Subject: Driverless sweeper for pavements and yards

Hello,

We clean pavements, squares and factory yards under contract. Night drivers are hard to find, so we need a driverless electric street sweeper that also scrubs and washes the ground and takes its dirty water back. We would take 60 a year. It should be a middle-priced machine.

It has to pass 1.3 m gates, fit a 2.4 m trailer bed, stand no higher than 1.3 m and weigh no more than 650 kg empty. One pass should sweep at least 1 m and scrub at least 0.7 m. It should travel at 6 km/h, climb 12 % ramps fully loaded, cross ramped cable covers 50 mm high, and turn round between walls 5.5 m apart.

Each trip should bring back at least 50 litres of litter, up to 60 kg when wet, and carry 60 litres of clean water. It must empty itself into our open containers, which stand on the ground with their rims 700 mm up. We want four hours of work per charge. Our depots charge at 48 V, and we ask for 2 kW of traction power.

It lives outdoors in rain and road dirt, from −25 to 60 °C. It works among pedestrians, so it must notice them and must not blow dust at them. Anyone on foot must be able to stop it by hand from the front and from behind.

The builder is a small special-vehicle shop that lives by sheet metal and welding. At this number it can't pay for hard moulds, and two fitters assemble each machine. Damaged outside parts should come off singly.

Regards,
Fleet manager

---

I start with weight. With 75 kg of litter and 75 kg of water in a 570 kg machine, I design for 720 kg. On a 12 % ramp, with 3 % rolling resistance, that takes 720 × 9.81 × 0.149 = 1,050 N, or 153 N m at wheels of 145 mm radius. Four hours sets the energy: a 48 V, 200 Ah battery holds 9.6 kWh, so the mean draw may be 2.4 kW.

**Getting litter up high enough to tip**

A broom that throws litter into a low bin needs little power, but the bin would then have to be lifted from under the floor to clear a 700 mm rim. Suction costs more power and carries the litter up by itself, so the hopper can sit high and only tip. I choose suction.

Two 470 mm disc brushes, 690 mm apart, throw litter inward. They leave 222 mm between them, which the 404 mm wide inlet covers. The inlet trails on parallel links and rolls on two wheels. Its links slope 12° down on level ground and can swing to 8° up, so it can rise 200 × (sin 12° + sin 8°) = 69 mm over a cable cover.

Air and litter go up a 125 mm duct into the hopper. A curved plate turns the litter rearward into the bin, and the air leaves forward through 8 mm slots to the turbine. The 280 mm impeller at 5,000 rpm has a tip speed of 73 m/s, good for about 3 kPa, still to be tested. Its motor gives 2.8 N m × 524 rad/s = 1.47 kW.

The hopper turns through 100° on two pins 878 mm up. Litter needs 75 × 9.81 × 0.35 = 258 N m. The hopper and lid, an estimated 65 kg centred 0.6 m ahead of the pins, need another 383 N m. Two 32 mm cylinders at 50 bar push 4,020 N each on a 105 mm lever, which makes 844 N m. A lifting mast would also reach further back, but it adds a second motion and its weight. I drew the single pivot, but it falls short, as the last section shows.

**Wheels and steering**

Two driven wheels with castors would turn on the spot, but 5.5 m between walls doesn't ask for that, and the squeegee, far behind the axle, would then sweep straight sideways. I take a bought 2 kW transaxle with differential and spring brake, and steer the front wheels. It gives 100 N m a side, 200 N m against the 153 N m needed.

One servo turns a pitman arm with two tie rods. At 44° of servo travel the inner wheel turns 35° and the outer 21°, close to true rolling on a 705 mm wheelbase. Turning standing wheels, with half the load in front and a friction of 0.7, takes about 82 N m per wheel. Through the linkage that is about 110 N m at the servo, above its 60 N m rating but below its 160 N m peak. So it steers at rest only in short bursts.

Foam-filled tyres hardly give, and on a stiff frame one wheel would lift. The front axle therefore swings 3° each way on a central pin, between coil springs.

**Washing behind the rear axle**

Two 400 mm scrub brushes and a curved squeegee hang on the same 200 mm links as the brushes and inlet; twelve identical links serve all three. The squeegee's arc leads water to one suction port in its middle. A straight blade would need suction along its length.

If the lift actuator pushed the console down, brush pressure would change with every bump. Instead its pin runs in an 80 mm slot. The console's own weight, about 360 N, rests on the brushes: 0.3 × 180 N × 0.155 m = 8.4 N m each, against 10 N m rated. Lifting the water 685 mm takes 6.7 kPa, and the blower gives 9 kPa.

**What sixty a year allows**

The frame is S235 plate and tube, cut by laser or sawn, welded and powder coated. Two 8 mm keels carry the link pivots and the front axle; two 60 × 40 × 3 box rails and the side frames stiffen the 4 mm floor. Hopper and inlet are stainless 304, because wet grit would soon strip a coating. The turbine is welded from aluminium sheet.

Injection moulds are out at this number, and hand-laid laminate takes too many hours. The skin is vacuum-formed ASA on one-sided tools, 4 mm thick, with 4.5 mm for the nose and lid. That asks for draft and round edges, and for screw blocks bonded on behind. Small covers with pockets are printed in PA12. The tanks are rotomoulded HDPE; upright flutes stiffen the dirty one against the blower's vacuum.

Drives, battery, hydraulics, sensors, wheels and brushes are bought. The console's cables and the thin water hoses to console and brushes run beside the links, level with their pins, so lifting hardly pulls on them. The brush motors' cables and the thick suction hose hang free between frame and carrier.

The fitters hang axles, console and brush units on the welded frame, then fit electrics and battery, air duct, inlet, tanks and turbine. Nose, doors, hopper, side panels, tail and bumper follow. Doors drop open for daily access, and the side panels unbolt singly. The battery is the awkward one: bumper, lidar, face, sensor carrier and nose must come off, and the brush motors' cables be moved aside, before it slides out forward.

**Against the brief**

- Length 2,136 mm, height 1,148 mm, width over the brushes 1,158 mm, mass 570 kg: met as drawn. The battery's missing 5.4 kWh will add about 50 kg, which leaves 30 of the 650 kg for the mast and all else still to be added, so the final mass is open.
- Sweeping 1,158 mm, scrubbing 810 mm: met, but a 10 mm strip between the scrub brushes is only wetted and wiped. They must be staggered and moved together until they overlap.
- Speed: 128 rpm gives 7 km/h. Met.
- Ramps: the drive meets 12 %, even if the empty machine grows to 650 kg: 800 kg laden takes 170 N m of its 200. At the ramp's foot the squeegee, 819 mm behind the rear axle, dips 98 mm with only 70 mm in hand. It touches: the console can ride up another 14 mm in its slot before it meets the floor plate, and the blade has to bend for the rest. The pickup tube ends only 14 mm above the blade's edge, so the lift must raise the console 28 mm further, which takes more stroke and openings in the floor over its links. At the front the brush tips just touch the ramp.
- Cable covers: the gear case clears the ground by 60 mm. Met for ramped covers; a square 50 mm kerb is beyond the tyres' grip.
- Turning: about 4.7 m between walls, brushes included. Met.
- Litter: 60 litres below the level of the duct's mouth, and 75 kg. Met.
- Clean water: about 75 litres. Met. The dirty tank holds only about 50, so it can fill first. It must take all 15 of the clean tank's spare litres, which makes 65 to the brim against 60. The blower's float cage hangs some 50 mm below the ceiling and may shut off about 6 litres sooner, so the tank must grow by slightly more.
- Emptying: missed. Litter leaves about 845 mm up, which clears the rim, but level with the tail, while the squeegee reaches some 330 mm further back. A plain container can't stand under it, and a chute over the squeegee, falling 145 mm in 330, is too flat for wet litter: it takes the mast, whose weight and balance have to be worked out.
- Four hours: missed. Turbine 1.47 kW, brushes 0.67, travel 0.41, blower 0.4 and electronics about 0.15 make 3.1 kW, or 3.1 hours with turbine, brushes and blower at their ratings and the motors' losses left out. With an estimated fifth lost in the motors, turbine, brushes and travel draw 2.55 / 0.8 = 3.19 kW, so the battery must hold 4 × (3.19 + 0.55) = 15 kWh. The drawn one fills its bay, so room for the rest has to be found.
- 48 V and 2 kW: met.
- −25 to 60 °C: missed in frost, else to be tested. It can't wash in frost, and the battery has no heater for cold charging. It needs one; will the buyer accept no washing in frost?
- Rain and road dirt: not shown. The brush motors are IP67, but the other drives, the battery and the power box have no protection class yet. Each needs one, and the whole machine a spray test.
- Dust: missed in frost, else to be tested. Water mist binds it and a plate turns the exhaust off the road, but there is no filter. It needs one, since frost stops the mist, and what it takes of the turbine's 3 kPa when wet must be tested.
- Pedestrians: missed as drawn, then to be tested. A lidar, cameras and sonar watch, but none is specified as a safety-rated scanner, and the bumper has no contact switch. It needs the switch and, as it backs up to the container, a scanner at each end that covers the brushes' full width, all wired to drop the contactor. The stopping distance sets the scanners' range.
- Stopping by hand: met, with a button on the right shoulder and one on the tail. Both drop the contactor and the brake. The stopping distance is to be tested.
- No hard moulds: met. Outside parts that come off singly: missed for some. The nose needs the lidar and the face off first, the lidar's cone is glued to the nose, the lid comes off only when the hopper's pivot pins are drawn, a brush housing needs its cap and brush off, and the arm covers and skirt inserts are screwed on from behind their panels. The lid needs open pin slots, the cone, covers and inserts outside screws; will the buyer accept the rest? Two fitters per machine: to be tested on the first build.
- Price: not costed, so a middle price is still open. Bought parts and shop hours have to be added up before release.

One limit goes to the software. If the outer wheel jams at full lock, the servo's peak torque brings the steering arm close to its yield point, so torque must be cut back there. The arm must also be S355, half as strong again, in case that fails.

Not yet in the model that follows:

- Needed for its release: two scanners, bumper switch, steering arm, filter, mast, battery, heater, higher console lift, overlapping scrub brushes, protection classes.
- Can wait: dirty tank, lid slots, outside screws.

design.py (build123d, millimetres) builds the pieces and their assembly, and ends with product, the parts list, where each made piece names the folder of its shop programs. Its other words: bodies: what moves as one, the first standing still; joins: how the copies of a body hold; joints: a tree, each at 0 in the pose drawn; stops: copies that meet at the end of a range; loops: pins that close a linkage; rolls: how it runs on the floor; springs: their two ends; cables: drawn only; order: each copy with the way it comes from, and how far; show: about six seconds of the product at work; along: threaded on before the wire is fixed; slings: cloth or cord fast to two bodies; bends: pressed aside as the other moves; carries: the load of its use; yearly: how many are made in a year; spec: the ratings, loads, sizes and flows of such a product; drives: what moves each axis; tools: tool points with their payload. Part 1 of 6:

FILE: design.py
"""Driverless street sweeper, washing version. x: to its left, y: to the rear, z: up; origin on the floor under the front axle."""

import contextlib
import functools
import math
from collections import defaultdict

from build123d import *

# An outline is a list of corners (u, v) or (u, v, radius): (y, z) in side view, (x, z) in front view, (x, y) in plan.

# Body skin. Each "FULL" is (crown, power): how much the face bulges, and how square it runs into its corners.
BODY_HALF, BODY_TOP, BODY_WAIST, BODY_KEEL = 410, 1046, 500, 325
BODY_FRONT, BODY_WIDEST, BODY_REAR = -536, 380, 1200
FACE_LEAN, ROOF_FALL = 132, 55
SIDE_FULL, ROOF_FULL, KEEL_FULL, FRONT_FULL, REAR_FULL = (0.25, 6.5), (0.05, 9), (0.1, 6), (0.33, 5.5), (0.33, 17)
WALL, LARGE_WALL, DRAFT, EDGE_R, SEAM_GAP = 4, 4.5, 3, 6, 1.5
NOSE_SEAM, NOSE_LIP = -103, 378  # the seam runs straight down to the skirt
NOTCH_FOOT, NOTCH_SLOPE, NOTCH_END, NOTCH_RAMP, NOTCH_R = 275, 0.5, -215, 0.47, 10  # the arch over each brush
LID_FRONT, LID_FOOT = -98, 858
LID_OPENING = [(-240, 868, 20), (240, 868, 20), (240, 1106, 20), (-240, 1106, 20)]
TAIL_SEAM, TAIL_FOOT, TAIL_TOP = 1117, 451, 826
TAIL_RECESS, TAIL_RECESS_Z, TAIL_FLOOR = (390, 190), 640, 1189
TAIL_SCREWS = [(x, z) for x in (-165, 165) for z in (575, 640)]
TAIL_LAMPS, TAIL_CAMERA = [(-145, 695), (145, 695)], (0, 695)
TAIL_SOCKET, TAIL_KEY, TAIL_STOP, TAIL_WATER = ((x, 600) for x in (-115, -45, 45, 115))
PANEL_HOLE = 22.3  # IEC 60947-5-1 panel hole
CONE_Y, CONE_TOP, CONE_BORE, CONE_LIP, CONE_LEDGE = -207, 1058, 105, 2, (92, 3)
CONE_RINGS = [(0, 56, 56, 1), (-1, 62, 62, 0.84), (-3, 72, 70, 0.58), (-7, 86, 82, 0.3), (-11, 104, 97, 0.09), (-15, 124, 114, 0)]  # shift in y, half sizes, share of the height
STOP_BUTTON = (-352, -232, 959)

# Face
FACE_BACK, FACE_HALF, FACE_FOOT, FACE_CORNER, FACE_GAP = -404, 344, 499, 115, 1
FACE_BLEND, EYE_BLEND, FLOOR_BLEND = 8, 5, 3
CARRIER_Y, CARRIER_T = -403, 5
FACE_FLOOR = CARRIER_Y - CARRIER_T - WALL
LAMP_X, LAMP_Z, LAMP_D, LAMP_BODY_D, LAMP_CIRCLE = 270, 626, 82, 60, 73
BOWL_FLOOR_R, BOWL_MOUTH_R, BOWL_MOUTH_X, BOWL_MOUTH_Y = 56, 81, 256, -535
# Pockets and boss: (y of the floor, or of the boss's crown, then there and 60 further out, or further in for the boss: half width below, half width above, z below, z above)
EYE_POCKET = (FACE_FLOOR, (42, 56, 892, 930), (54, 74, 878, 938))
DEPTH_POCKET = (-450, (84, 80, 802, 843), (114, 104, 789, 857))
SONAR_POCKET = (-504, (76, 76, 558, 594), (94, 94, 544, 608))
CAMERA_BOSS = (-524, (72, 72, 694, 744), (96, 104, 676, 812))
EYE_Z, EYE_SIZE, EYE_SCREWS = 911, (42, 26, 38), [(-33, 911), (33, 911)]
DEPTH_CAMERA, SONAR = (124, 29, 26), (130, 24, 26)
FACE_SENSORS = [(822, 30), (716, 100), (576, 70)]  # height, and standoff from the carrier: two depth cameras, then the sonar
SENSOR_SCREW_X = 47.5
CARRIER = [(-318, 572, 30), (-90, 556), (90, 556), (318, 572, 30), (318, 680, 30), (85, 840, 60), (60, 930, 15), (-60, 930, 15), (-85, 840, 60), (-318, 680, 30)]

# Side panels are trays whose rims stand just clear of the side frames.
RIM_X, RIM_GAP, DOOR_RIM_X, TRAY_R, LONG_SEAM = 345, 0.2, 351, 13, 844
SKIRT_TOP = [(-185, 374), (-102, 374, 200), (-30, 397, 200), (186, 393, 2000), (380, 385, 2000), (660, 385, 100), (800, 438, 200), (880, 450)]
SKIRT = [*SKIRT_TOP, (880, 352), (700, 338, 250), (560, 265, 150), (510, 128, 60), (202, 128, 30), (192, 346, 110), (-60, 346, 300), (-135, 326)]
VENT_PANEL = [(-102, LONG_SEAM), (-102, 375), (-30, 397, 150), (186, 393), (186, 428, 100), (86, LONG_SEAM)]
DOOR = [(86, LONG_SEAM), (186, 428, 40), (645, 428, 60), (935, LONG_SEAM)]
SILL = [(186, 419, 12), (186, 392, 12), (380, 385, 2000), (615, 385, 12), (639, 419, 12)]
QUARTER = [(935, LONG_SEAM), (615, 385, 12), (660, 385, 90), (800, 438, 200), (880, 451, 200), (1115, 451), (1115, 812), (1050, 812, 20), (1020, LONG_SEAM, 20)]
# Flange blocks: (number of the outline's side, share of its length)
BLOCKS = {"Skirt": (SKIRT, [(2, 0.2), (5, 0.6), (11, 0.25), (11, 0.8), (12, 0.3)]), "Vent panel": (VENT_PANEL, [(0, 0.45), (0, 0.8), (4, 0.25), (4, 0.75)]), "Sill": (SILL, [(4, 0.2), (4, 0.7)]), "Quarter panel": (QUARTER, [(0, 0.3), (0, 0.7), (4, 0.4)])}
BLOCK_SIZE, BLOCK_REACH = (25, 20, 15), 10
VENT_SLOTS, VENT_SLOT, VENT_FIRST, VENT_PITCH, VENT_Z = 10, (22, 6), -72, 15, 816
SKIRT_ROOT, SKIRT_FLARE, SKIRT_SHOULDER, SKIRT_SCOOP, SCOOP_Y = 403, 34, 26, 24, 341
INSERT_SIZE, INSERT_Z, INSERT_SCREW = (214, 58, 22), 182, 70
REAR_SKIRT_FRONT, REAR_SKIRT_HALF, REAR_SKIRT_BACK, REAR_SKIRT_R, REAR_SKIRT_Z, REAR_SKIRT_TUCK = 882, 402, 1209, 110, (356, 404, 448), 15
REAR_SKIRT_SCREWS = [(x, 376) for x in (-215, -70, 70, 215)]
DOOR_AXIS, DOOR_HINGES, DOOR_OPEN, DOOR_CATCH, MAGNET = (403, 426.5), (260, 560), 80, (3, 0.55), (20, 5)  # drops open on hidden hinges
HINGE_LENGTH, HINGE_R, HINGE_LEAF, HINGE_FOOT, HINGE_SCREW, HINGE_BOLT_Z = 70, 4.5, 4, 5, 22, 442
DOOR_STAY, STAY_X, STAY_Z, WEBBING, STAY_NUT_T = (3, 0.28), 378, 822, (20, 1.5), 8  # its block in the door, its bolt on the frame
HOOK_HOLE, HOOK_Y = 10, 510  # in the upper flange, for the key that pulls the door open
POD_BASE, POD_Y, POD_WIDTH, POD_SCREW_Z = [(150, 859, 4), (378, 859, 4), (322, 926, 8), (208, 926, 8)], 266, 112, 895
POD_HEAD = [(380, 934), (432, 922, 10), (440, 892, 4), (414, 877), (380, 862)]
POD_CAMERA = (70, 18, 10)
ARM_X, ARM_T, ARM_FOOT, ARM_R, ARM_SCREWS, ARM_WAY = 396, 22, (975, 772), 42, [(982, 779), (1004, 796)], (1022, 782)
ANGLE_SENSOR, SENSOR_MAGNET = (32, 32, 8), (15, 4)

# Frame but for its front plate
FLOOR_Z, FLOOR_T = 321, 4
DECK_Z = FLOOR_Z + FLOOR_T
SIDE_X, SIDE_T, SIDE_BAND = 341, 4, 34
FLOOR = [(-255, -350, 20), (255, -350, 20), (255, -235, 10), (SIDE_X, -235), (SIDE_X, 1150), (300, 1185), (-300, 1185), (-SIDE_X, 1150), (-SIDE_X, -235), (-255, -235, 10)]
SIDE_FRAME = [(-115, FLOOR_Z), (198, FLOOR_Z, 20), (198, 126, 20), (515, 126, 30), (560, FLOOR_Z, 20), (1114, FLOOR_Z), (1114, 800, 10), (1040, 800, 20), (1010, 850), (-115, 850)]
WAIST_RAIL = [(SIDE_X, -100), (394, -100), (405, 350, 4000), (397, 780, 2000), (381, 1008), (SIDE_X, 1008)]
WAIST_Z = 850
RAIL_W, RAIL_H, TUBE_WALL, RAIL_FRONT, RAIL_LENGTH = 60, 40, 3, -235, 1385
RAIL_X, RAIL_TOP = SIDE_X - RAIL_W / 2, DECK_Z + RAIL_H
CROSS_TUBE, CROSS_LENGTH, CROSS_Y = 40, 600, (160, 520, 798)
KEEL_X, KEEL_T, KEEL_FRONT, KEEL_REAR, KEEL_FOOT, AXLE_GUIDE_Z, TIE_WAY = 142, 8, -380, 866, 185, 118, (55, 178, 212)
FRONT_PLATE, FRONT_PLATE_T, FRONT_PLATE_Z = (410, 165), 10, 240
HOOP_Y, HOOP_T = -115, 5
HOOP = [(268, RAIL_TOP), (345, RAIL_TOP), (345, 385), (386, 440, 60), (386, 830, 400), (350, 985, 130), (0, 1024, 1500), (-350, 985, 130), (-386, 830, 400), (-386, 440, 60), (-345, 385), (-345, RAIL_TOP), (-268, RAIL_TOP), (-268, 645, 10), (268, 645, 10)]
HOOP_WINDOW = [(-330, 722, 15), (330, 722, 15), (330, 920, 50), (260, 966, 50), (-260, 966, 50), (-330, 920, 50)]
MAST_Z, MAST_T, MAST_PLATE = 985, 6, [(-150, -120), (-150, -200, 30), (0, -262, 60), (150, -200, 30), (150, -120)]
ANTENNAS, ANTENNA_SIZE = [(-105, -162), (105, -162)], (60, 14)
SHELF_Z, SHELF_T = 686, 4
SHELF = [(-325, -120), (-325, -300), (-250, CARRIER_Y), (250, CARRIER_Y), (325, -300), (325, -120)]
SHELF_WAYS = [(-288, -165), (288, -165)]
FAN_SHELF_Z, FAN_SHELF_REAR = 711, 85
BACK_PLATE_Y, BACK_PLATE_TOP, BACK_T, POST_X, POST_T = 1185, 745, 6, 267, 10
HOPPER_POST = [(915, DECK_Z), (1150, DECK_Z), (1150, BACK_PLATE_TOP - 10, 10), (1010, BACK_PLATE_TOP - 10, 8)]
POST_WINDOW = [(960, 380, 20), (1100, 380, 20), (1100, 680, 20), (970, 680, 20)]
BACK_PLATE = [(BACK_T / 2 - POST_X, 1110), *((side * (POST_X - BACK_T / 2), BACK_PLATE_Y - BACK_T / 2, 20) for side in (-1, 1)), (POST_X - BACK_T / 2, 1110)]
TAPPED_BLOCK, CARRIER_BLOCKS = (16, 40, 20), (-200, -110, 110, 200)
NOSE_BRACKETS, NOSE_BRACKET_LEAN, LID_BRACKETS, LID_BRACKET_LEAN = (520, 700), 4, (120, 680), 9.2
BRACKET_T, BRACKET_WIDTH, BRACKET_TAB, NOSE_LEG, LID_LEG, BRACKET_HOLE, BOND = 3, 44, 26, 46, 72, (14, 11), 0.1

# Bumper
BUMPER_D, BUMPER_WALL, BUMPER_FRONT, BUMPER_Z, BUMPER_SPAN = 30, 2, -588, 248, 150
BUMPER_FLAT, BUMPER_R, BUMPER_SWEEP, BUMPER_GRIP = 45, 500, 18, 60  # the straight before each end is for the bender's clamp
UPRIGHT_X, BRACE_D, BRACE_RISE, STAY_T = 184, 25, 46, 8
UPRIGHT_Y = BUMPER_FRONT + BUMPER_R - math.sqrt(BUMPER_R**2 - (UPRIGHT_X - BUMPER_FLAT) ** 2)
BUMPER_FOOT, BUMPER_BOLTS = (56, 150), [(UPRIGHT_X - 19, BUMPER_Z + z) for z in (-55, 55)]

# Wheels, axles and steering
WHEEL_R, WHEELBASE, WHEEL_X, WHEEL_OFFSET = 145, 705, 440, 45  # WHEEL_X: the face that the wheel bolts to
RIM_R, RIM_LIP_R, RIM_CAP_R, TREAD_COUNT, TREAD_DEPTH = 76, 81, 67, 20, 4
WHEEL_CIRCLE, WHEEL_PILOT = 90, 62
BEAM, KINGPIN_X, AXLE_SWING, EAR_T, EAR_GAP, WEB_X = 40, 355, 3, 12, 42.6, 385
KNUCKLE_EAR = [(WEB_X - KINGPIN_X, -28), (WEB_X - KINGPIN_X, 28), (-22, 22, 18), (-22, -22, 18)]
TIE_OUTER, TIE_INNER, SERVO_Y, STEER_RANGE = (305, 150), (22, 160), 65, 44  # the inner wheel then turns 35, the outer 21
STEERING_ARM = [(WEB_X - KINGPIN_X, -28), (WEB_X - KINGPIN_X, 28), (-12, 28, 10), (-41, 56, 20), (-37, 164, 12), (-64, 164, 12), (-68, 36, 30), (-22, -22, 18)]
TIE_Z = WHEEL_R + EAR_GAP / 2 + EAR_T + 7
TIE_LENGTH = round(math.dist(TIE_OUTER, TIE_INNER)) - 58
PITMAN = [(30, -30, 29), (30, 20, 40), (20, 64, 20), (36, 86, 12), (36, 109, 13)]  # its left half
SERVO_Z, SERVO_T, SERVO_CIRCLE, SERVO_OUT, SERVO_OUT_BOLTS, SERVO_WINDOW = 218, 8, 110, 60, (6, 44), [(-72, -55, 10), (128, -55, 10), (128, 136, 10), (-72, 136, 10)]
AXLE_FORK = [(-KEEL_X, SERVO_Z), (-KEEL_X, 195), (0, WHEEL_R - 34, 60), (KEEL_X, 195), (KEEL_X, SERVO_Z)]
SPRING_X, SPRING_D, SPRING_WIRE, SPRING_COILS, SPRING_FREE, SEAT_T, SEAT_SPIGOT, SEAT_BORE = 215, 50, 5, 7, 175, 4, (38, 12), 16
SPRING_FOOT = WHEEL_R + BEAM / 2 + SEAT_T
SPRING_FITTED = FLOOR_Z - SEAT_T - SPRING_FOOT
BEARING, BEARING_RACE, BEARING_SEAT, HUB_WASHER = (25, 52, 15), (33, 36), 51.98, (32, 6)  # two bearings 7205 B 2RS, back to back; their outer rings turn, so the seat is N7
STUB = [(12, -12), (12, 0), (16, 0), (16, 6), (12.5, 6), (12.5, 35.5), (8, 35.5), (8, 64)]  # (radius, z) from the knuckle's face
HUB_LENGTH, HUB_BODY, HUB_FLANGE, HUB_FLANGE_Z, HUB_BORE, HUB_SEAT, CIRCLIP_GROOVE = 48, 68, 112, (32, 42), 44, 5, (55, 2.15)
MOUNT_X, MOUNT_Z, MOUNT_SIZE, MOUNT_BOLT, BEARER_T = 250, 180, (70, 130, 12), 42, 8  # where the transaxle is bolted on
AXLE_BEARER = [(KEEL_X + KEEL_T, FLOOR_Z), (SIDE_X, FLOOR_Z), (SIDE_X, 303, 5), (312, 296, 20), (290, MOUNT_Z, 5), (212, MOUNT_Z, 5), (205, 272, 20), (KEEL_X + KEEL_T, 272)]

# Parallel links, alike for brushes, inlet and console
LINK_LENGTH, LINK_HIGH, LINK_WIDE, LINK_BORE, PIN_SHOULDER, LINK_Z = 200, 28, 37.6, 14, 40, (200, 270)
PAD_T, CHEEK_T, CHEEK_FOOT, PLATE_T = 12, 10, 142, 6
OUTER_LINK_X, INNER_LINK_X = KEEL_X + KEEL_T + PAD_T, KEEL_X - PAD_T - PIN_SHOULDER
BRUSH_PIVOT_Y, INLET_PIVOT_Y, CONSOLE_PIVOT_Y = -110, 205, 842
PARKED, LIFT_UP, LIFT_PRESS = 55, 15, 10  # brushes and console stand so far off the ground, rise so much more, and bend their bristles so far
ACTUATOR_CLOSED, ACTUATOR_DRAWN, ACTUATOR_EYE, LIFT_POST, LIFT_T = 205, 240, 20, 161, 10
LINK_WAIST, PAD_WIDE = 20, 44
FLOAT_SLOT, FLOAT_FORK, FLOAT_T, FLOAT_PIN = (LIFT_UP + PARKED + LIFT_PRESS, 10.5), 21, 4, (10, 30)  # the slotted fork that the console hangs by: travel and width of the slot, gap, plates, pin

# Brushes
BRUSH_X, BRUSH_Y, BRUSH_R, BRUSH_DISC, BRUSH_TUFTS, BRUSH_TOE = 345, -378, 234, (200, 15), 48, 30
BRUSH_DECK_Z, BRUSH_EYE, BRUSH_NOZZLE = 213, (305, -280), (245, -290)
BRUSH_DECK = [(OUTER_LINK_X + PIN_SHOULDER + CHEEK_T, -330), (268, -330, 12), (316, -398), (376, -362), (334, -296, 12), (334, -258, 8), (OUTER_LINK_X + PIN_SHOULDER + CHEEK_T, -270)]
BRUSH_DECK_R, HOUSING_SCREW_R, HOUSING_SLOT = 63, 55, 86
HOUSING = [(44, 190), (62, 200), (70, 218), (74, 250), (70, 305)]
CAP = [(78.5, 252), (76, 295), (66, 345), (42, 380), (0, 391)]
PRINT_WALL, CAP_SCREW_Z, CAP_SCREW_R = 3, 297, 72
MOTOR_D, MOTOR_LONG, MOTOR_CIRCLE, MOTOR_PILOT, SHAFT_D, SHAFT_COLLAR, KEY = 96, 96, 70, 40, 20, 8, (6, 2.8)  # key: DIN 6885 A 6 x 6
DRIVE_HUB, DRIVE_FLANGE, DRIVE_CIRCLE = (46, 30), (90, 8), 70

# Suction inlet, duct and turbine
INLET_DROOP, INLET_SWING, INLET_TOP, INLET_T = 12, (-14, 8), 105, 4  # the links' slope as it stands on level ground, and at their stops
INLET_PIN = (INLET_PIVOT_Y + LINK_LENGTH * math.cos(math.radians(INLET_DROOP)), -LINK_LENGTH * math.sin(math.radians(INLET_DROOP)))
INLET_X, INLET_PIN_HOLE = OUTER_LINK_X + PIN_SHOULDER, 10.1  # a close hole, which leaves the pins' shoulders a seat all round
INLET_SIDE = [(154, 76, 6), (250, 10, 40), (452, 10, 6), (452, 112, 10), (421, 130, 10), (421, 250, 18), (380, 250, 18), (380, 140, 20), (340, 110, 20), (246, 110, 20), (154, 92, 6)]  # its front is a skid
INLET_ROOF = [(272, INLET_TOP - 2), (444, INLET_TOP - 2, 6), (444, 20)]
INLET_SKIRT, INLET_SKIRT_SCREWS, INLET_NOZZLE = (400, 45, 4), [(x, 36) for x in (-170, 0, 170)], (-100, 358)
SHUTTER_T = 3
SHUTTER_AXIS, SHUTTER_OPEN, SHUTTER_Z, SHUTTER_X, SHUTTER_EYE, SHUTTER_ANCHOR = (262, 92), 75, (15, 100), 100, (228, 132), (428, 132)
SHUTTER = [(-INLET_X + 3.5, 274), (-INLET_X + 3.5, 249, 4), (INLET_X - 3.5, 249, 4), (INLET_X - 3.5, 274)]
SHUTTER_LEVER = [(247.5, 66), (247.5, 100), (236, 146, 9), (214, 139, 9), (236, 66)]
ROLLER_D, ROLLER_W, ROLLER_Y = 75, 24, 415
DUCT_Y, DUCT_D, DUCT_WALL, DUCT_FLANGE, DUCT_CIRCLE, SEAL_Z, SEAL_T = 360, 129, 2, 164, 146, 833, 10
SPIGOT_Y, SPIGOT_D, SPIGOT_TOP, WIPER_BORE = 358, 114.3, 345, 113.5
FAN_Y, FAN_EYE, IMPELLER_D, IMPELLER_T, BLADES, BLADE_HIGH, FAN_T, FAN_BAND_T, FAN_HIGH = 25, 150, 280, 3, 8, 60, 4, 2, 80
GRILLE_SLOT, GRILLE_PITCH = 9, 13
BLADE, FAN_MOTOR, FAN_MOTOR_CIRCLE = [(82, 0), (104, -45, 90), (92, -103)], (130, 100), 110
FAN_Z = SEAL_Z - 2 * FAN_T - FAN_HIGH
SCROLL = [(150, 72), (150, 183, 100), (-172, 183, 165), (-172, -163, 174), (285, -163, 250), (285, 110)]
OUTLET = [(285, 110), (285, 288, 16), (189, 288, 16), (189, 130, 60), (152, 72)]
FAN_PLATE = [(-212, 85, 15), (-185, -120, 20), (-90, -175, 60), (210, -175, 60), (295, -110, 20), (322, 80, 20), (296, 299, 25), (178, 299, 25), (145, 215, 15), (-110, 198, 80)]
FAN_MOUNTS, FAN_TIE, FAN_BUFFER = [(-195, 60), (-168, -95), (275, -92), (304, 60)], (167, 215), (30, 30)
EXHAUST, EXHAUST_SIZE = (236, 233), (80, 100)
EXHAUST_DEFLECTOR, EXHAUST_DEFLECTOR_X = [(181, 317), (181, 213, 50), (290, 213)], (214, 298)  # turns the blast off the road

# Hopper but for its pivot
PIVOT, TIP, CRANK_R, CRANK_ANGLE, RAM_BASE_R, RAM_BASE_ANGLE, STEM_ANGLE, STEM_HALF = (1090, 878), 100, 130, 198, 438, 238, 224, 26
HOPPER_HALF, HOPPER_T, HOPPER_SIDE_T, HOPPER_CHEEK_T = 252, 2, 3, 10
BEAK_Z, HOPPER_TOP, HATCH_SLOPE, HATCH_BEND = 840, 995, 10, 840
HOPPER_BEAK = [(-74, HOPPER_TOP - HOPPER_T), (-74, BEAK_Z + 1, 4), (462, BEAK_Z + 1, 4), (492, 691)]
HOPPER_BIN = [(492, 691), (500, 651, 4), (545, 601, 4), (935, 601, 4), (1093, 948)]
HOPPER_ROOF = [(-75, HOPPER_TOP - 1), (HATCH_BEND, HOPPER_TOP - 1, 4), (HATCH_BEND + 260 * math.cos(math.radians(HATCH_SLOPE)), HOPPER_TOP - 1 - 260 * math.sin(math.radians(HATCH_SLOPE)))]
HOPPER_SIDE = [(-80, 836, 4), (456, 836, 4), (495, 645, 10), (543, 596, 10), (938, 596, 10), (1100, 951, 4), (840, 998, 10), (-80, 998, 4)]
HATCH_AXIS, HATCH, HATCH_HOLE, HATCH_T, HATCH_OPEN, HATCH_HINGES = (48, 7.5), (456, 54, 258), (424, 74, 244), 3, 95, (-140, 140)
FOAM_T, FOAM_GAP, HATCH_GASKET = 5, 3.5, (440, 66, 252)  # thin foam seals, and what they are squeezed to
MESH_Y, MESH_SLOT, MESH_GRID = 200, (54, 8), (8, 10)
DEFLECTOR, DEFLECTOR_W = [(280, BEAK_Z + HOPPER_T), (280, 975, 90), (480, 975)], 170
RAM_X, RAM_EYE, RAM_CLOSED, RAM_TUBE, RAM_BORE, RAM_ROD, LUG_T, TAPPED_LUG_T, LUG_GAP, LUG_R = 310, 20, 345, 42, 32, 20, 8, 12, 21.6, 18
HOPPER_CHEEK = [(1114, 852, 22), (1114, 900, 22), (1050, 935, 20), (890, 900, 20), (890, 805, 20), (1005, 795, 20)]
PIVOT_PIN = [(8, -32), (8, 0), (10, 0), (10, 135)]  # (radius, z) from the hopper cheek's outer face
CRANK_PIN = [(10, -HOPPER_CHEEK_T), (10, 0), (16, 0), (16, 34.5), (7.97, 34.5), (7.97, 55.2), (6, 55.2), (6, 74)]
LIDAR_D, LIDAR_FOOT, LIDAR_TOP, LIDAR_CIRCLE = 103, 1056, 1148, 70
LIDAR_POST, LIDAR_POST_BORE = [(10, -20), (10, 0), (12, 0), (12, 60), (45, 60), (45, 65)], 12

CONSOLE_DECK_Z, SCRUB_X, SCRUB_Y, SCRUB_D, CONSOLE_EYE = 136, 205, 1130, 400, (0, 1140)
CONSOLE_DECK = [(-420, 965, 30), (420, 965, 30), (420, 1170, 30), (290, 1300, 30), (135, 1300, 20), (135, 1505, 12), (0, 1524, 300), (-135, 1505, 12), (-135, 1300, 20), (-290, 1300, 30), (-420, 1170, 30)]
CONSOLE_COVER, COVER_X, COVER_Z, COVER_EDGE = [(100, 912, 40), (478, 912, 62), (478, 1168, 80), (305, 1348, 90), (100, 1348, 40)], 152, (74, 248), 34
COVER_POSTS, COVER_POST_D, COVER_POST_THREAD, CONSOLE_NOZZLE = [(215, 1000), (385, 1020), (270, 1265)], 16, 16, (205, 1040)
SQUEEGEE_R, SQUEEGEE_Y, SQUEEGEE_HALF, SQUEEGEE_BEAM, BLADE_T, BAND_T, BAND_HIGH = 580, 944, 531.5, (36, 20), 4, 2, 20
SQUEEGEE_SWEEP = math.degrees(math.asin(SQUEEGEE_HALF / SQUEEGEE_R))
SQUEEGEE_MID = SQUEEGEE_R - BAND_T - BLADE_T - SQUEEGEE_BEAM[0] / 2
SQUEEGEE_SCREWS, SQUEEGEE_BOLTS, SQUEEGEE_PORT, GUARD_ANGLE, GUARD_SIZE = (-61, -38, -16, 16, 38, 61), (-11, -5, 5, 11), 22, 64.5, (50, 36)
PICKUP = (25, 1.5, 47)  # the tube that reaches down between the blades

# Battery, tanks and electrics
BATTERY, BATTERY_Y = (520, 430, 300), -130
BATTERY_BOLTS = [(x, BATTERY_Y + y) for x in (-232, 232) for y in (-80, 185)]
TANK_WALL, TANK_R, TANK_STOP, TANK_STOP_X = 5, 18, (100, 6, 30), 120
CLEAN_TANK, CLEAN_TANK_HIGH = [(-262, 469), (262, 469), (262, 1075), (-262, 1075)], 262
DIRTY_TANK, DIRTY_TANK_HIGH = [(-278, 90), (185, 90), (185, 462), (85, 462), (85, 274, 80), (-85, 274, 80), (-85, 462), (-278, 462)], 410
TANK_RIB, CLEAN_RIBS, DIRTY_RIBS = (30, 8), (665, 875), (190,)  # radius and depth; their places along y
FLUTE_R, FLUTE_EDGE, DIRTY_FLUTES = 20, 10, [(-46, DIRTY_TANK[0][1]), (DIRTY_TANK[0][0], 276), (DIRTY_TANK[1][0], 276)]  # they stiffen the three wide walls against the blower's vacuum
STRAP_T, STRAP_W, STRAP_FOOT, CLEAN_STRAPS, DIRTY_STRAP = 1.5, 40, 10.5, (560, 740), 128
CLEAN_OUTLET, CLEAN_FILL, CLEAN_OVERFLOW, DIRTY_DRAIN, DIRTY_INLET = (-200, 585), (115, 1020), (-190, 1020), (-232, 245), (405, 685)  # the last in side view
TANK_BOSS, BOSS_FLANGE, RIVET_NUT, RIVET_HEAD = (30, 11), (44, 3), (7, 16), (10, 1)
VACUUM_AT, VACUUM_CIRCLE, VACUUM_HOLE, VACUUM_NECK, VACUUM_FLANGE = (-182, 345), 124, 40, 38, 6
PORT_THREAD, NOZZLE_THREAD = (20.955, 1.814), (13.157, 1.337)  # G1/2 and G1/4
PACK_Y, PACK_Z, PACK_BOLT = 365, 444, 35
# Units on feet: (length, width, height), place
COMPUTER, ROUTER, CONVERTER, TURBINE_DRIVE = ((180, 120, 80), (-130, -325)), ((70, 80, 32), (-205, -195)), ((80, 80, 40), (-90, -195)), ((70, 80, 48), (25, -195))
POWER_BOX, TRACTION_DRIVE, RADIATOR = ((120, 80, 50), (165, -217)), ((130, 130, 52), (118, 440)), ((150, 56, 115), (-305, -15))
WATER_PUMP, COOLANT_PUMP = ((170, 84, 80), (-280, 385)), ((70, 56, 70), (-245, -40))
FOOT, FOOT_T, PUMP_PAD_W = 14, 6, 20
BOARD, BOARD_AT, BOARD_HOLE, BOARD_STANDOFF = (150, 100, 1.6), (125, -325), 5, 10
BOARD_OUTPUTS = dict(zip(("right headlight", "radiator fan", "coolant pump", "tail lamps", "water pump", "hopper up", "hopper down", "left headlight"), (-56, -41, -26, -11, 15, 30, 45, 60)))
BOARD_INPUTS, BOARD_ROWS, BOARD_SUPPLY = {"computer": -50, "power box": -25, "right angle": 20, "left angle": 45}, (34, -38), (-66, 8)
FLOOR_WAYS = [(226, 325), (200, 450), (-190, 1140)]
WAY_D, SENSOR_WAY, GROMMET_WALL, GROMMET_LIP = 50, 24, 4, 2

# Fasteners: across flats or head diameter, and height
HEX_HEAD = {5: (8, 3.5), 6: (10, 4), 8: (13, 5.3), 10: (16, 6.4), 12: (18, 7.5), 16: (24, 10), 20: (30, 12.5), 22: (27, 5)}
CAP_HEAD, BUTTON_HEAD = {3: (5.5, 3), 4: (7, 4), 5: (8.5, 5), 6: (10, 6), 8: (13, 8), 10: (16, 10)}, {4: (7.6, 2.2), 5: (9.5, 2.75), 6: (10.5, 3.3)}
SHOULDER_SCREW = {8: (13, 5.5, 6, 11), 10: (16, 7, 8, 13), 12: (18, 8, 10, 16), 16: (24, 10, 12, 18)}  # ISO 7379: head, its height, thread, its length
LOCK_NUT = {6: (5.2, 7), 8: (6.8, 9.2), 10: (8.4, 11.4), 12: (10.8, 14.4), 16: (14.8, 19.6)}  # height of the hexagon, and in all
PITCH = {3: 0.5, 4: 0.7, 5: 0.8, 6: 1, 8: 1.25, 10: 1.5, 12: 1.75, 16: 2, 20: 2.5, 22: 1.5}
CLEAR = {3: 3.4, 4: 4.5, 5: 5.5, 6: 6.6, 8: 9, 10: 11, 12: 13.5, 16: 16.5, 20: 21}
LARGE_WASHER, HARD_WASHER = {4: (4.3, 12, 1), 6: (6.4, 18, 1.6), 8: (8.4, 24, 2)}, (13, 24, 3)  # ISO 7093 and EN 14399-6: bore, outside, thickness
TAPPING_D, TAPPING_PILOT, WELD_NUT = 4.2, 3.4, (11, 5)

TYRE = [(RIM_R, -65), (92, -73), (112, -75), (131, -67), (141.5, -46), (WHEEL_R, 0)]  # (radius, from the tyre's middle)
TREAD = [(-78, 10), (-58, 6), (-38, -4), (-14, -8), (8, 0), (30, 8), (54, 4), (78, -8)]  # one groove: (across, along)
RIM = [(WHEEL_PILOT / 2 + 0.1, 0), (73, 0), (73, -115), (RIM_LIP_R, -115), (RIM_LIP_R, -110), (RIM_R, -110), (RIM_R, 20), (RIM_LIP_R, 20), (RIM_LIP_R, 25), (76, 27), (RIM_CAP_R, 22), (RIM_CAP_R, 15.6), (RIM_CAP_R + 0.6, 15.6), (RIM_CAP_R + 0.6, 12), (RIM_CAP_R, 12), (RIM_CAP_R, 4), (WHEEL_PILOT / 2 + 0.1, 4)]
WHEEL_CAP = [(RIM_CAP_R - 0.5, 12), (RIM_CAP_R + 0.5, 14.5), (RIM_CAP_R + 0.5, 15.5), (RIM_CAP_R, 15.5), (RIM_CAP_R, 21), (60, 24), (46, 24), (42, 27), (0, 28), (0, 26), (41, 25), (45, 22), (59, 22), (65, 20), (65, 12)]
AXLE_TUBE, GEAR_CASE, TRACTION_MOTOR, TRACTION_MOTOR_AT, AXLE_PAD = 60, (170, 90), (130, 190), (-115, 40), (110, 14)
SERVO_FLANGE, SERVO_CASE, SERVO_MOTOR = (130, 8), (90, 80), (60, 125)
ROD_END_EYE, ROD_END_BALL, ROD_END_LONG, ROD_END_SHANK = (28, 10.5), (19.05, 14), 48, 19
LIFT_ACTUATOR = (ACTUATOR_CLOSED, ACTUATOR_EYE - 0.4, 10, 33, 38, 58)  # closed length, eye width, pin, tube, motor, its length
SHUTTER_ACTUATOR = (130, 9.6, 8, 20, 20, 40)
BRUSH_ROOT, TUFT, TUFT_SET, BRUSH_TOP_Z = 88, (7.5, 9), 6, BRUSH_DECK_Z + PLATE_T - SHAFT_COLLAR - DRIVE_HUB[1]
LIDAR_BASE, LAMP_FLANGE, LAMP_RING = 36, 16, (63, 53, 5)
STOP_COLLAR, STOP_HEAD, STOP_STROKE, PANEL_STEM = (29.5, 9), (34, 18), 5, 30
PLUG, POLE, PLUG_PITCH = (14, 10), (20, 8), 20
PACK_X, PACK_TANK, PACK_BLOCK, PACK_MOTOR = 268, (120, 128), (110, 60), (112, 165)

BASE, HANG, FLIP = (Align.CENTER, Align.CENTER, Align.MIN), (Align.CENTER, Align.CENTER, Align.MAX), Rot(180, 0, 0)
SIDES, UP, DOWN, FRONT, REAR = {1: "Left", -1: "Right"}, (0, 0, 1), (0, 0, -1), (0, -1, 0), (0, 1, 0)


def polar(radius, angle, centre=(0, 0)):
    return centre[0] + radius * math.cos(math.radians(angle)), centre[1] + radius * math.sin(math.radians(angle))


def circle_of(count, diameter, centre=(0, 0), start=45):
    return [polar(diameter / 2, start + 360 * k / count, centre) for k in range(count)]


def spot(origin, way=(0, 0, 1), across=None):
    """A place whose z points along way, and whose x along across."""
    return Plane(origin, x_dir=across, z_dir=way).location


def side_at(x, y=0, z=0):
    """The place of a piece that is drawn in side view; its thickness runs to the left."""
    return spot((x, y, z), (1, 0, 0), (0, 1, 0))


def front_at(y, x=0, z=0):
    """The place of a piece that is drawn in front view; its thickness runs forward."""
    return spot((x, y, z), (0, -1, 0), (1, 0, 0))


def seen(places, axes="XY"):
    return [tuple(getattr(place.position, axis) for axis in axes) for place in places]


def mirrored(points):
    return [(side * x, y) for side in SIDES for x, y in points]


def rounded(corners, radius=0):
    """The face inside an outline; radius is for the corners that name none."""
    with BuildSketch() as face:
        with BuildLine():
            FilletPolyline([c[:2] for c in corners], radius=[c[2] if len(c) > 2 else radius for c in corners], close=True)
        make_face()
    return face.sketch


def inset(corners, by, radius):
    """The face of a window that leaves a band inside an outline."""
    with BuildSketch() as face:
        add(rounded([c[:2] for c in corners]))
        offset(amount=-by, kind=Kind.INTERSECTION)
        fillet(face.vertices(), radius)
    return face.sketch


def oblong(width, height, centre=(0, 0), radius=0):
    return [(centre[0] + u * width / 2, centre[1] + v * height / 2, radius) for u, v in ((-1, -1), (1, -1), (1, 1), (-1, 1))]


def plate(outline, thickness, holes=(), windows=()):
    """A flat piece on z = 0. outline: corners or a diameter; holes: (diameter, places); windows: outlines."""
    with BuildPart() as part:
        with BuildSketch():
            add(rounded(outline)) if isinstance(outline, list) else Circle(outline / 2)
            for window in windows:
                add(rounded(window) if isinstance(window, list) else window, mode=Mode.SUBTRACT)
            for diameter, places in holes:
                with Locations(*places):
                    Circle(diameter / 2, mode=Mode.SUBTRACT)
        extrude(amount=thickness)
    return part.part


def strip(profile, thickness, width):
    """Sheet that is bent to a middle line (corners with inside radii), width along z about 0."""
    with BuildPart() as part:
        with BuildSketch():
            with BuildLine():
                FilletPolyline([c[:2] for c in profile], radius=[c[2] + thickness / 2 for c in profile[1:-1]])
            trace(line_width=thickness)
        extrude(amount=width / 2, both=True)
    return part.part


def drill(diameter, depth, places):
    """Inside a BuildPart: holes that go down the z of each place."""
    with Locations(*places):
        Cylinder(diameter / 2, depth, align=HANG, mode=Mode.SUBTRACT)


def turned(profile, bore=0, chamfers=0.0):
    """A round piece from its outside profile (radius, z); both ends are chamfered."""
    with BuildPart() as part:
        with BuildSketch(Plane.XZ):
            Polygon((bore / 2, profile[0][1]), *profile, (bore / 2, profile[-1][1]), align=None)
        revolve(axis=Axis.Z)
        if chamfers:
            ends = part.edges().filter_by(GeomType.CIRCLE).group_by(Axis.Z)
            chamfer([max(end, key=lambda e: e.radius) for end in (ends[0], ends[-1])], chamfers)
    return part.part


def tube(diameter, wall, length):
    with BuildPart() as part:
        with BuildSketch():
            Circle(diameter / 2)
            Circle(diameter / 2 - wall, mode=Mode.SUBTRACT)
        extrude(amount=length)
    return part.part


def box_tube(width, height, length):
    with BuildPart() as part:
        with BuildSketch():
            RectangleRounded(width, height, 2 * TUBE_WALL)
            RectangleRounded(width - 2 * TUBE_WALL, height - 2 * TUBE_WALL, TUBE_WALL, mode=Mode.SUBTRACT)
        extrude(amount=length)
    return part.part


def other_hand(piece):
    with BuildPart() as part:
        add(piece)
        mirror(about=Plane.YZ, mode=Mode.REPLACE)
    return part.part


# ---------------------------------------------------------------- the skin that all covers are cut from


def fullness(t, crown, power):
    return crown * t * t + (1 - crown) * t**power


def ease(t):
    t = min(max(t, 0), 1)
    return t * t * (3 - 2 * t)


def body_level(x, y, z):
    """0 in the middle of the body, 1 on its skin."""
    aft = max(y - BODY_WIDEST, 0) / (BODY_REAR - BODY_WIDEST)
    up = max(z - BODY_WAIST, 0) / (BODY_TOP - ROOF_FALL * aft**2 - BODY_WAIST)
    down = max(BODY_WAIST - z, 0) / (BODY_WAIST - BODY_KEEL)
    fore = max(BODY_WIDEST - y, 0) / (BODY_WIDEST - BODY_FRONT - FACE_LEAN * min(up, 1.3) ** 2)
    return fullness(abs(x) / BODY_HALF, *SIDE_FULL) + fullness(up, *ROOF_FULL) + fullness(down, *KEEL_FULL) + fullness(fore, *FRONT_FULL) + fullness(aft, *REAR_FULL)


def skirt_crest(y):
    """The height at which the skirt's shoulder leaves the body: higher over the rear wheel, lower at the front tip."""
    return 391 + 60 * ease((y - 610) / 300) - 22 * ease((-10 - y) / 160)


def skirt_level(x, y, z):
    """1 on the skirt, which flares over the wheels and is scooped between them."""
    root = SKIRT_ROOT - 24 * ease((-20 - y) / 200) - 14 * ease((y - 620) / 330)
    flare = SKIRT_FLARE * (1 - 0.6 * ease((y - 680) / 240)) * (1 - math.exp(min((z - skirt_crest(y)) / SKIRT_SHOULDER, 1)))
    scoop = SKIRT_SCOOP * ease((y - SCOOP_Y + 180) / 75) * ease((SCOOP_Y + 215 - y) / 110) * ease((370 - z) / 150)
    return abs(x) / (root + flare - scoop)


def outward(point, level=body_level):
    x, y, z = point
    slope = (level(x + 0.01, y, z) - level(x - 0.01, y, z), level(x, y + 0.01, z) - level(x, y - 0.01, z), level(x, y, z + 0.01) - level(x, y, z - 0.01))
    return [s / (math.hypot(*slope) or 1) for s in slope]


def on_skin(start, way, depth=0, level=body_level):
    """Where a line from inside the body meets the skin, or the face that lies so deep under it."""
    near, far = 0, 1000
    for _ in range(24):
        run = (near + far) / 2
        point = [s + run * w for s, w in zip(start, way)]
        probe = [p + depth * n for p, n in zip(point, outward(point, level))] if depth else point
        near, far = (run, far) if level(*probe) < 1 else (near, run)
    return Vector(point)


def skin_spot(start, way, depth=0):
    """The place on the skin whose z points out, or so deep under it."""
    point = on_skin(start, way)
    normal = Vector(outward(point))
    return spot(point - normal * depth, normal)


def section(y, depth, count=64):
    half = on_skin((0, y, BODY_WAIST), (1, 0, 0), depth).X
    low, top = (on_skin((0, y, BODY_WAIST), (0, 0, way), depth).Z for way in (-1, 1))
    turns = [2 * math.pi * k / count for k in range(count)]
    points = [on_skin((0, y, (top + low) / 2), (math.sin(t), 0, -(top - low) / 2 / half * math.cos(t)), depth) for t in turns]
    return Wire([Edge.make_spline(points, periodic=True, parameters=list(range(count + 1)))])


@functools.cache
def end_skin(tip, seam, depth, count, start, power):
    """The body from its front or rear tip to a seam, lofted through sections that crowd toward the tip."""
    tip += math.copysign(depth, seam - tip)
    return Solid.make_loft([section(tip + (seam - tip) * (start + (1 - start) * k / count) ** power, depth) for k in range(count + 1)])


def front_skin(depth):
    return end_skin(BODY_FRONT, NOSE_SEAM + 20, depth, 22, 0.06, 2)


def roof_skin(depth):
    return end_skin(BODY_REAR, LID_FRONT - 20, depth, 36, 0.13, 3)


def tail_skin(depth):
    return end_skin(BODY_REAR, TAIL_SEAM - 20, depth, 18, 0.14, 2.4)


def under(grid, inward):
    """The solid behind a grid of points on the skin."""
    return Solid.extrude(Face.make_surface_from_array_of_points(grid, tol=0.03, min_deg=3, max_deg=3), inward)


@functools.cache
def side_skin(depth):
    heights, stations = (*range(360, 470, 13), *range(480, 871, 30)), (*range(-130, 1000, 56), *range(1010, 1131, 15))
    return under([[on_skin((0, y, z), (1, 0, 0), depth) for z in heights] for y in stations], (-200, 0, 0))


@functools.cache
def skirt_skin(depth):
    return under([[on_skin((0, y, skirt_crest(y) + 16 - (skirt_crest(y) - 94) * (k / 24) ** 1.5), (1, 0, 0), depth, skirt_level) for k in range(25)] for y in range(-200, 901, 20)], (-200, 0, 0))


def hollow(outer, inner, axis, end):
    """The wall between two bodies that end in one plane."""
    rims = [body.faces().filter_by(axis).sort_by(axis)[end] for body in (outer, inner)]
    ring = Face(rims[0].outer_wire(), [rims[1].outer_wire()])
    return Solid(Shell([ring, *(face for body, rim in zip((outer, inner), rims) for face in body.faces() if face != rim)])).fix()


def tray_form(skin, corners, rim, depth, past=0):
    """A side panel as a full body: its outline, drafted out to the skin, with a round edge; past carries it on behind the rim."""
    with BuildPart() as part:
        with BuildSketch(Plane.YZ.offset(rim - past)):
            add(rounded(corners, TRAY_R))
            offset(amount=past * math.tan(math.radians(DRAFT)) - SEAM_GAP / 2 - depth)
        extrude(amount=SKIRT_ROOT + SKIRT_FLARE + 5 - rim + past, dir=(1, 0, 0), taper=DRAFT)
        add(skin(depth), mode=Mode.INTERSECT)
        crown = max(part.faces().filter_by(GeomType.BSPLINE), key=lambda face: len(face.edges()))
        fillet(crown.edges(), EDGE_R - depth)
    return part.part


def tray(skin, corners, rim=RIM_X):
    with BuildPart() as part:
        add(hollow(tray_form(skin, corners, rim, 0), tray_form(skin, corners, rim, WALL), Axis.X, 0))
        split(bisect_by=Plane.YZ.offset(rim + RIM_GAP))
    return part.part


def block_place(corners, side, share):
    """Where a flange block's screw stands in side view, and the way from it to the flange."""
    a, b = Vector(corners[side][:2]), Vector(corners[(side + 1) % len(corners)][:2])
    area = sum(p[0] * q[1] - q[0] * p[1] for p, q in zip(corners, [*corners[1:], corners[0]]))
    out = Vector(b.Y - a.Y, a.X - b.X).normalized() * math.copysign(1, area)
    at = a + (b - a) * share - out * (SEAM_GAP / 2 + WALL + BOND + BLOCK_REACH)
    return (at.X, at.Y), (out.X, out.Y)


# ---------------------------------------------------------------- covers


def face_outline(grow):
    with BuildPart() as part:
        with BuildSketch(Plane.XZ.offset(-FACE_BACK - grow)):
            with Locations((0, FACE_FOOT + 300)):
                RectangleRounded(2 * (FACE_HALF + grow), 2 * (300 + grow), FACE_CORNER + grow)
        extrude(amount=200)
    return part.part


def brush_arch():
    """What is cut from the nose's left lower edge to clear the brush cap."""
    with BuildPart() as part:
        with BuildSketch(Plane.XZ):
            Polygon((NOTCH_FOOT - 40, NOSE_LIP - 40 * NOTCH_SLOPE), (NOTCH_FOOT + 160, NOSE_LIP - 40 * NOTCH_SLOPE), (NOTCH_FOOT + 160, NOSE_LIP + 160 * NOTCH_SLOPE), align=None)
        extrude(amount=600)
        split(bisect_by=Plane((0, NOTCH_END, NOSE_LIP), z_dir=(0, -NOTCH_RAMP, -1)))
        apex = [e for e in part.edges() if abs(e.tangent_at().X) > 0.1 and abs(e.tangent_at().Y) > 0.1]
        fillet(apex, NOTCH_R)
    return part.part


STOP_SPOT = skin_spot((0, STOP_BUTTON[1], STOP_BUTTON[2]), (-1, 0, 0))
ROOF_Z = on_skin((0, CONE_Y, BODY_WAIST), (0, 0, 1)).Z
LIDAR_WAY = 25  # under the cone


def make_nose():
    with BuildPart() as part:
        add(hollow(front_skin(0), front_skin(LARGE_WALL), Axis.Y, -1))
        with Locations((0, NOSE_SEAM, NOSE_LIP)):
            Box(1000, 500, 800, align=(Align.CENTER, Align.MAX, Align.MIN), mode=Mode.INTERSECT)
        add([face_outline(FACE_GAP), brush_arch(), other_hand(brush_arch())], mode=Mode.SUBTRACT)
        drill(PANEL_HOLE, 20, [STOP_SPOT * Pos(0, 0, 5)])
        drill(LIDAR_WAY, 30, [(0, CONE_Y, ROOF_Z + 10)])
    return part.part


def pocket(rows, grow, way=-1):
    """A drafted pocket in the face from its floor outward, or (way 1) a boss from its crown inward."""
    floor, near, far = rows
    with BuildPart() as part:
        for run in (way * grow, 60):
            below, above, low, high = (a + (b - a) * run / 60 for a, b in zip(near, far))
            walls = [-way * grow * math.hypot(1, (b - a) / 60) for a, b in zip(near, far)]
            slant = (above - below) / (high - low)
            below, above = below + walls[0] * math.hypot(1, slant) - walls[2] * slant, above + walls[1] * math.hypot(1, slant) + walls[3] * slant
            low, high = low - walls[2], high + walls[3]
            with BuildSketch(Plane.XZ.offset(-floor - way * run)):
                add(rounded([(-below, low), (below, low), (above, high), (-above, high)], 12 + run / 10 - way * grow))
        loft(ruled=True)
    return part.part


def bowl(side, grow):
    with BuildPart() as part:
        for y in (FACE_FLOOR + grow, BOWL_MOUTH_Y):
            share = (y - FACE_FLOOR) / (BOWL_MOUTH_Y - FACE_FLOOR)
            with BuildSketch(Plane.XZ.offset(-y)):
                with Locations(Location((side * (LAMP_X + share * (BOWL_MOUTH_X - LAMP_X)), LAMP_Z), 90 + 90 * side)):
                    Circle(BOWL_FLOOR_R + share * (BOWL_MOUTH_R - BOWL_FLOOR_R) + 1.02 * grow)
        loft(ruled=True)
    return part.part


def face_form(depth, back=FACE_BACK):
    """The face as a full body, with its pockets, lamp bowls and camera boss."""
    with BuildPart() as part:
        add(front_skin(depth))
        with Locations((0, back, BODY_WAIST)):
            Box(1000, 200, 1200, align=(Align.CENTER, Align.MAX, Align.CENTER), mode=Mode.INTERSECT)
        add(pocket(CAMERA_BOSS, depth, 1))
        fillet(part.faces().filter_by(Plane.XZ).sort_by_distance((0, CAMERA_BOSS[0], FACE_SENSORS[1][0]))[0].edges(), 9 - depth)
        add(pocket(EYE_POCKET, depth), mode=Mode.SUBTRACT)
        fillet(part.edges(Select.NEW), EYE_BLEND - depth)
        for cutter in (pocket(DEPTH_POCKET, depth), pocket(SONAR_POCKET, depth), *(bowl(side, depth) for side in SIDES)):
            add(cutter.fillet(FLOOR_BLEND + depth, cutter.faces().sort_by(Axis.Y)[-1].edges()), mode=Mode.SUBTRACT)
            fillet(part.edges(Select.NEW), FACE_BLEND - depth)
    return part.part


LAMP_SCREWS = [p for side in (1, -1) for p in circle_of(3, LAMP_CIRCLE, (side * LAMP_X, LAMP_Z), 90)]
FACE_WINDOWS = [oblong(w + 2, h + 2, (0, z), r + 1) for (w, h, _), z, r in zip((DEPTH_CAMERA, DEPTH_CAMERA, SONAR, EYE_SIZE), (*(z for z, _ in FACE_SENSORS), EYE_Z), (12, 12, 8, 4))]


def make_face_panel():
    with BuildPart() as part:
        add(hollow(face_form(0), face_form(WALL), Axis.Y, -1))
        add(face_outline(0), mode=Mode.INTERSECT)
        with BuildSketch(Plane.XZ.offset(-FACE_BACK)):
            add([rounded(window) for window in FACE_WINDOWS])
            with Locations((LAMP_X, LAMP_Z), (-LAMP_X, LAMP_Z)):
                Circle(LAMP_BODY_D / 2 + 1)
            with Locations(*LAMP_SCREWS, *EYE_SCREWS):
                Circle(CLEAR[5] / 2)
        extrude(amount=150, mode=Mode.SUBTRACT)
    return part.part


def make_lidar_cone():
    roof = lambda x, y, depth=0: on_skin((x, y, BODY_WAIST), (0, 0, 1), depth)
    rings = []
    for shift, wide, long, share in CONE_RINGS:
        foot = [roof(wide * x, CONE_Y + shift + long * y, -CONE_LIP) for x, y in circle_of(24, 2, start=90)]
        rings.append(Wire([Edge.make_spline([(p.X, p.Y, p.Z + (CONE_TOP - p.Z) * share) for p in foot], periodic=True, parameters=list(range(25)))]))
    flank = Shell.make_loft(rings).face()
    with BuildPart() as part:
        add(Solid.extrude(flank, (0, 0, -100)))
        add(under([[roof(x, y, -BOND / 3) for x in range(-140, 141, 20)] for y in range(-350, -89, 20)], (0, 0, -200)), mode=Mode.SUBTRACT)
        with Locations((0, CONE_Y, CONE_TOP)):
            add(Pos(0, 0, -8) * tube(CONE_BORE + 10, 5, 7))
        bore, thick = CONE_LEDGE
        add(Pos(0, CONE_Y, LIDAR_FOOT - FOAM_GAP - thick) * tube(CONE_BORE + 10, (CONE_BORE + 10 - bore) / 2, thick))
    return part.part


def make_lidar_seal():
    return plate(CONE_BORE - 1, FOAM_T, [(CONE_LEDGE[0], [(0, 0)])])


def pod_spots(side, depth):
    return [skin_spot((0, POD_Y + y, POD_SCREW_Z), (side, 0, 0), depth) for y in (-36, 36, 0)]


def make_lid():
    with BuildPart() as part:
        add(hollow(roof_skin(0), roof_skin(LARGE_WALL), Axis.Y, 0))
        with Locations((0, LID_FRONT, LID_FOOT)):
            Box(1000, 1400, 300, align=(Align.CENTER, Align.MIN, Align.MIN), mode=Mode.INTERSECT)
        with BuildSketch(Plane.XY.offset(LID_FOOT)):
            add(rounded(LID_OPENING))
        extrude(amount=300, mode=Mode.SUBTRACT)
        drill(22, 1000, [spot((500, *PIVOT), (1, 0, 0))])
        drill(CLEAR[4], 20, [p for side in (1, -1) for p in pod_spots(side, -5)[:2]])
        drill(12, 20, [pod_spots(side, -5)[2] for side in (1, -1)])
    return part.part

def tail_form(depth):
    with BuildPart() as part:
        add(tail_skin(depth))
        with BuildSketch(Plane.XZ.offset(depth - TAIL_FLOOR)):
            with Locations((0, TAIL_RECESS_Z)):
                RectangleRounded(*(size + 0.8 * depth for size in TAIL_RECESS), 30 + 0.4 * depth)
        extrude(amount=-25, taper=-45, mode=Mode.SUBTRACT)
        fillet(part.edges(Select.NEW), FACE_BLEND - depth)
        fillet(part.faces().filter_by(Plane.XZ).sort_by_distance((0, TAIL_FLOOR, TAIL_RECESS_Z))[0].edges(), FLOOR_BLEND + depth)
    return part.part


TAIL_UNITS = [*TAIL_LAMPS, TAIL_CAMERA, TAIL_SOCKET, TAIL_KEY, TAIL_WATER, TAIL_STOP]


def make_tail():
    with BuildPart() as part:
        add(hollow(tail_form(0), tail_form(WALL), Axis.Y, 0))
        with Locations((0, TAIL_SEAM, TAIL_FOOT)):
            Box(1000, 200, TAIL_TOP - TAIL_FOOT, align=(Align.CENTER, Align.MIN, Align.MIN), mode=Mode.INTERSECT)
        for diameter, places in ((CLEAR[6], TAIL_SCREWS), (PANEL_HOLE, TAIL_UNITS)):
            drill(diameter, 10, [spot((x, TAIL_FLOOR + 2, z), (0, 1, 0)) for x, z in places])
    return part.part


def rear_skirt_form(depth, past=0):
    low, knee, top = REAR_SKIRT_Z
    lean, slope = math.tan(math.radians(DRAFT)), math.atan2(REAR_SKIRT_TUCK, top - knee)
    knee -= depth * math.tan(slope / 2)
    half, back, front = REAR_SKIRT_HALF - depth, REAR_SKIRT_BACK - depth, REAR_SKIRT_FRONT - 100
    side = [(half + 100 * lean, front), (half - (back - REAR_SKIRT_FRONT) * lean, back, REAR_SKIRT_R - depth)]
    with BuildPart() as part:
        with BuildSketch(Plane.XY.offset(knee)) as plan:
            add(rounded([*side, *((-c[0], *c[1:]) for c in side[::-1])]))
        extrude(amount=low - 10 - knee, dir=(0, 0, 1))
        extrude(plan.sketch, amount=top + 10 - knee, dir=(0, 0, 1), taper=math.degrees(slope))
        fillet(part.edges().filter_by_position(Axis.Z, knee - 0.1, knee + 0.1).filter_by(lambda e: e.center().Y > front + 1), 30 - depth)
        split(bisect_by=Plane((0, REAR_SKIRT_FRONT - past, 0), z_dir=(0, 1, 0)))
    return part.part


def make_rear_skirt():
    with BuildPart() as part:
        add(rear_skirt_form(0))
        add(rear_skirt_form(WALL, 10), mode=Mode.SUBTRACT)
        with Locations((0, 1000, REAR_SKIRT_Z[0])):
            Box(1000, 600, REAR_SKIRT_Z[2] - REAR_SKIRT_Z[0], align=BASE, mode=Mode.INTERSECT)
        drill(CLEAR[6], 10, [spot((x, REAR_SKIRT_BACK + 2, z), (0, 1, 0)) for x, z in REAR_SKIRT_SCREWS])
    return part.part


INSERT_X = SKIRT_ROOT + SKIRT_FLARE - SKIRT_SCOOP
INSERT_SCREWS = [(SCOOP_Y + y, INSERT_Z) for y in (-INSERT_SCREW, INSERT_SCREW)]


@functools.cache
def make_left_skirt():
    with BuildPart() as part:
        add(tray(skirt_skin, SKIRT))
        drill(CLEAR[4], 10, [spot((INSERT_X + 2, *p), (1, 0, 0)) for p in INSERT_SCREWS])
    return part.part


VENT_PLACES = [(VENT_FIRST + k * VENT_PITCH, VENT_Z) for k in range(VENT_SLOTS)]


@functools.cache
def make_left_vent_panel():
    with BuildPart() as part:
        add(tray(side_skin, VENT_PANEL))
        with BuildSketch(Plane.YZ.offset(RIM_X)):
            with Locations(*VENT_PLACES):
                SlotOverall(*VENT_SLOT, rotation=90)
        extrude(amount=100, mode=Mode.SUBTRACT)
    return part.part


def door_flange(side, y):
    """The place on the inside of the door's lower flange where a hinge screw bears."""
    x, lean = DOOR_AXIS[0] - 22, math.radians(DRAFT)
    return spot((side * x, y, DOOR[1][1] + SEAM_GAP / 2 + WALL + (x - DOOR_RIM_X) * math.tan(lean)), (-side * math.sin(lean), 0, math.cos(lean)))


def hook_spot(side):
    """On the outside of the door's upper flange."""
    x, lean = DOOR_AXIS[0] - 22, math.radians(DRAFT)
    return spot((side * x, HOOK_Y, LONG_SEAM - SEAM_GAP / 2 - (x - DOOR_RIM_X) * math.tan(lean)), (side * math.sin(lean), 0, math.cos(lean)))


DOOR_SCREW_Y = [y + run for y in DOOR_HINGES for run in (-HINGE_SCREW, HINGE_SCREW)]


@functools.cache
def make_left_door():
    with BuildPart() as part:
        add(tray(side_skin, DOOR, DOOR_RIM_X))
        drill(CLEAR[4], 8, [door_flange(1, y) * Pos(0, 0, 2) for y in DOOR_SCREW_Y])
        drill(HOOK_HOLE, 8, [hook_spot(1) * Pos(0, 0, 2)])
    return part.part


@functools.cache
def make_left_sill():
    with BuildPart() as part:
        add(tray(side_skin, SILL))
    return part.part


def arm_spots(side, depth):
    return [skin_spot((0, y, z), (side, 0, 0), depth) for y, z in (*ARM_SCREWS, ARM_WAY)]


@functools.cache
def make_left_quarter_panel():
    with BuildPart() as part:
        add(tray(side_skin, QUARTER))
        drill(CLEAR[4], 8, arm_spots(1, -2))
    return part.part


def make_right_skirt():
    return other_hand(make_left_skirt())


def make_right_vent_panel():
    return other_hand(make_left_vent_panel())


def make_right_door():
    return other_hand(make_left_door())


def make_right_sill():
    return other_hand(make_left_sill())


def make_right_quarter_panel():
    return other_hand(make_left_quarter_panel())


def make_skirt_insert():
    long, high, deep = INSERT_SIZE
    with BuildPart() as part:
        with BuildSketch():
            RectangleRounded(long, high, 24)
        extrude(amount=deep, taper=12)
        fillet(part.faces().sort_by(Axis.Z)[-1].edges(), 9)
        with BuildSketch():
            RectangleRounded(long - 14, high - 14, 17)
            with Locations((-INSERT_SCREW, 0), (INSERT_SCREW, 0)):
                Circle(6, mode=Mode.SUBTRACT)
        extrude(amount=deep - 6, mode=Mode.SUBTRACT)
        drill(TAPPING_PILOT, 14, [spot((x, 0, 0), (0, 0, -1)) for x in (-INSERT_SCREW, INSERT_SCREW)])
    return part.part


def pod_camera_spot(side):
    (x0, z0), (x1, z1) = POD_HEAD[2][:2], POD_HEAD[3][:2]
    return spot((side * (x0 + x1) / 2, POD_Y, (z0 + z1) / 2), (side * (z0 - z1), 0, x1 - x0), (0, 1, 0))


@functools.cache
def make_left_pod():
    with BuildPart() as part:
        with BuildSketch(Plane.XZ.offset(-POD_Y)):
            add(rounded(POD_HEAD))
        extrude(amount=POD_WIDTH / 2, both=True)
        chamfer(part.faces().filter_by(Axis.Y).edges().filter_by(lambda e: e.center().X > 390), 3)
        with BuildSketch(Plane.YZ.offset(380)):
            add(rounded(POD_BASE))
        extrude(amount=BODY_HALF + 1 - 380)
        add(under([[on_skin((0, y, z), (1, 0, 0), -0.05) for z in range(850, 951, 10)] for y in range(130, 401, 45)], (-60, 0, 0)), mode=Mode.SUBTRACT)
        with Locations(pod_camera_spot(1)):
            Box(POD_CAMERA[0] + 0.4, POD_CAMERA[1] + 0.4, 2 * POD_CAMERA[2], mode=Mode.SUBTRACT)
        spots = [p * Rot(180, 0, 0) for p in pod_spots(1, 2)]
        drill(TAPPING_PILOT, 14, spots[:2])
        drill(12, 26, spots[2:])
    return part.part


def make_right_pod():
    return other_hand(make_left_pod())
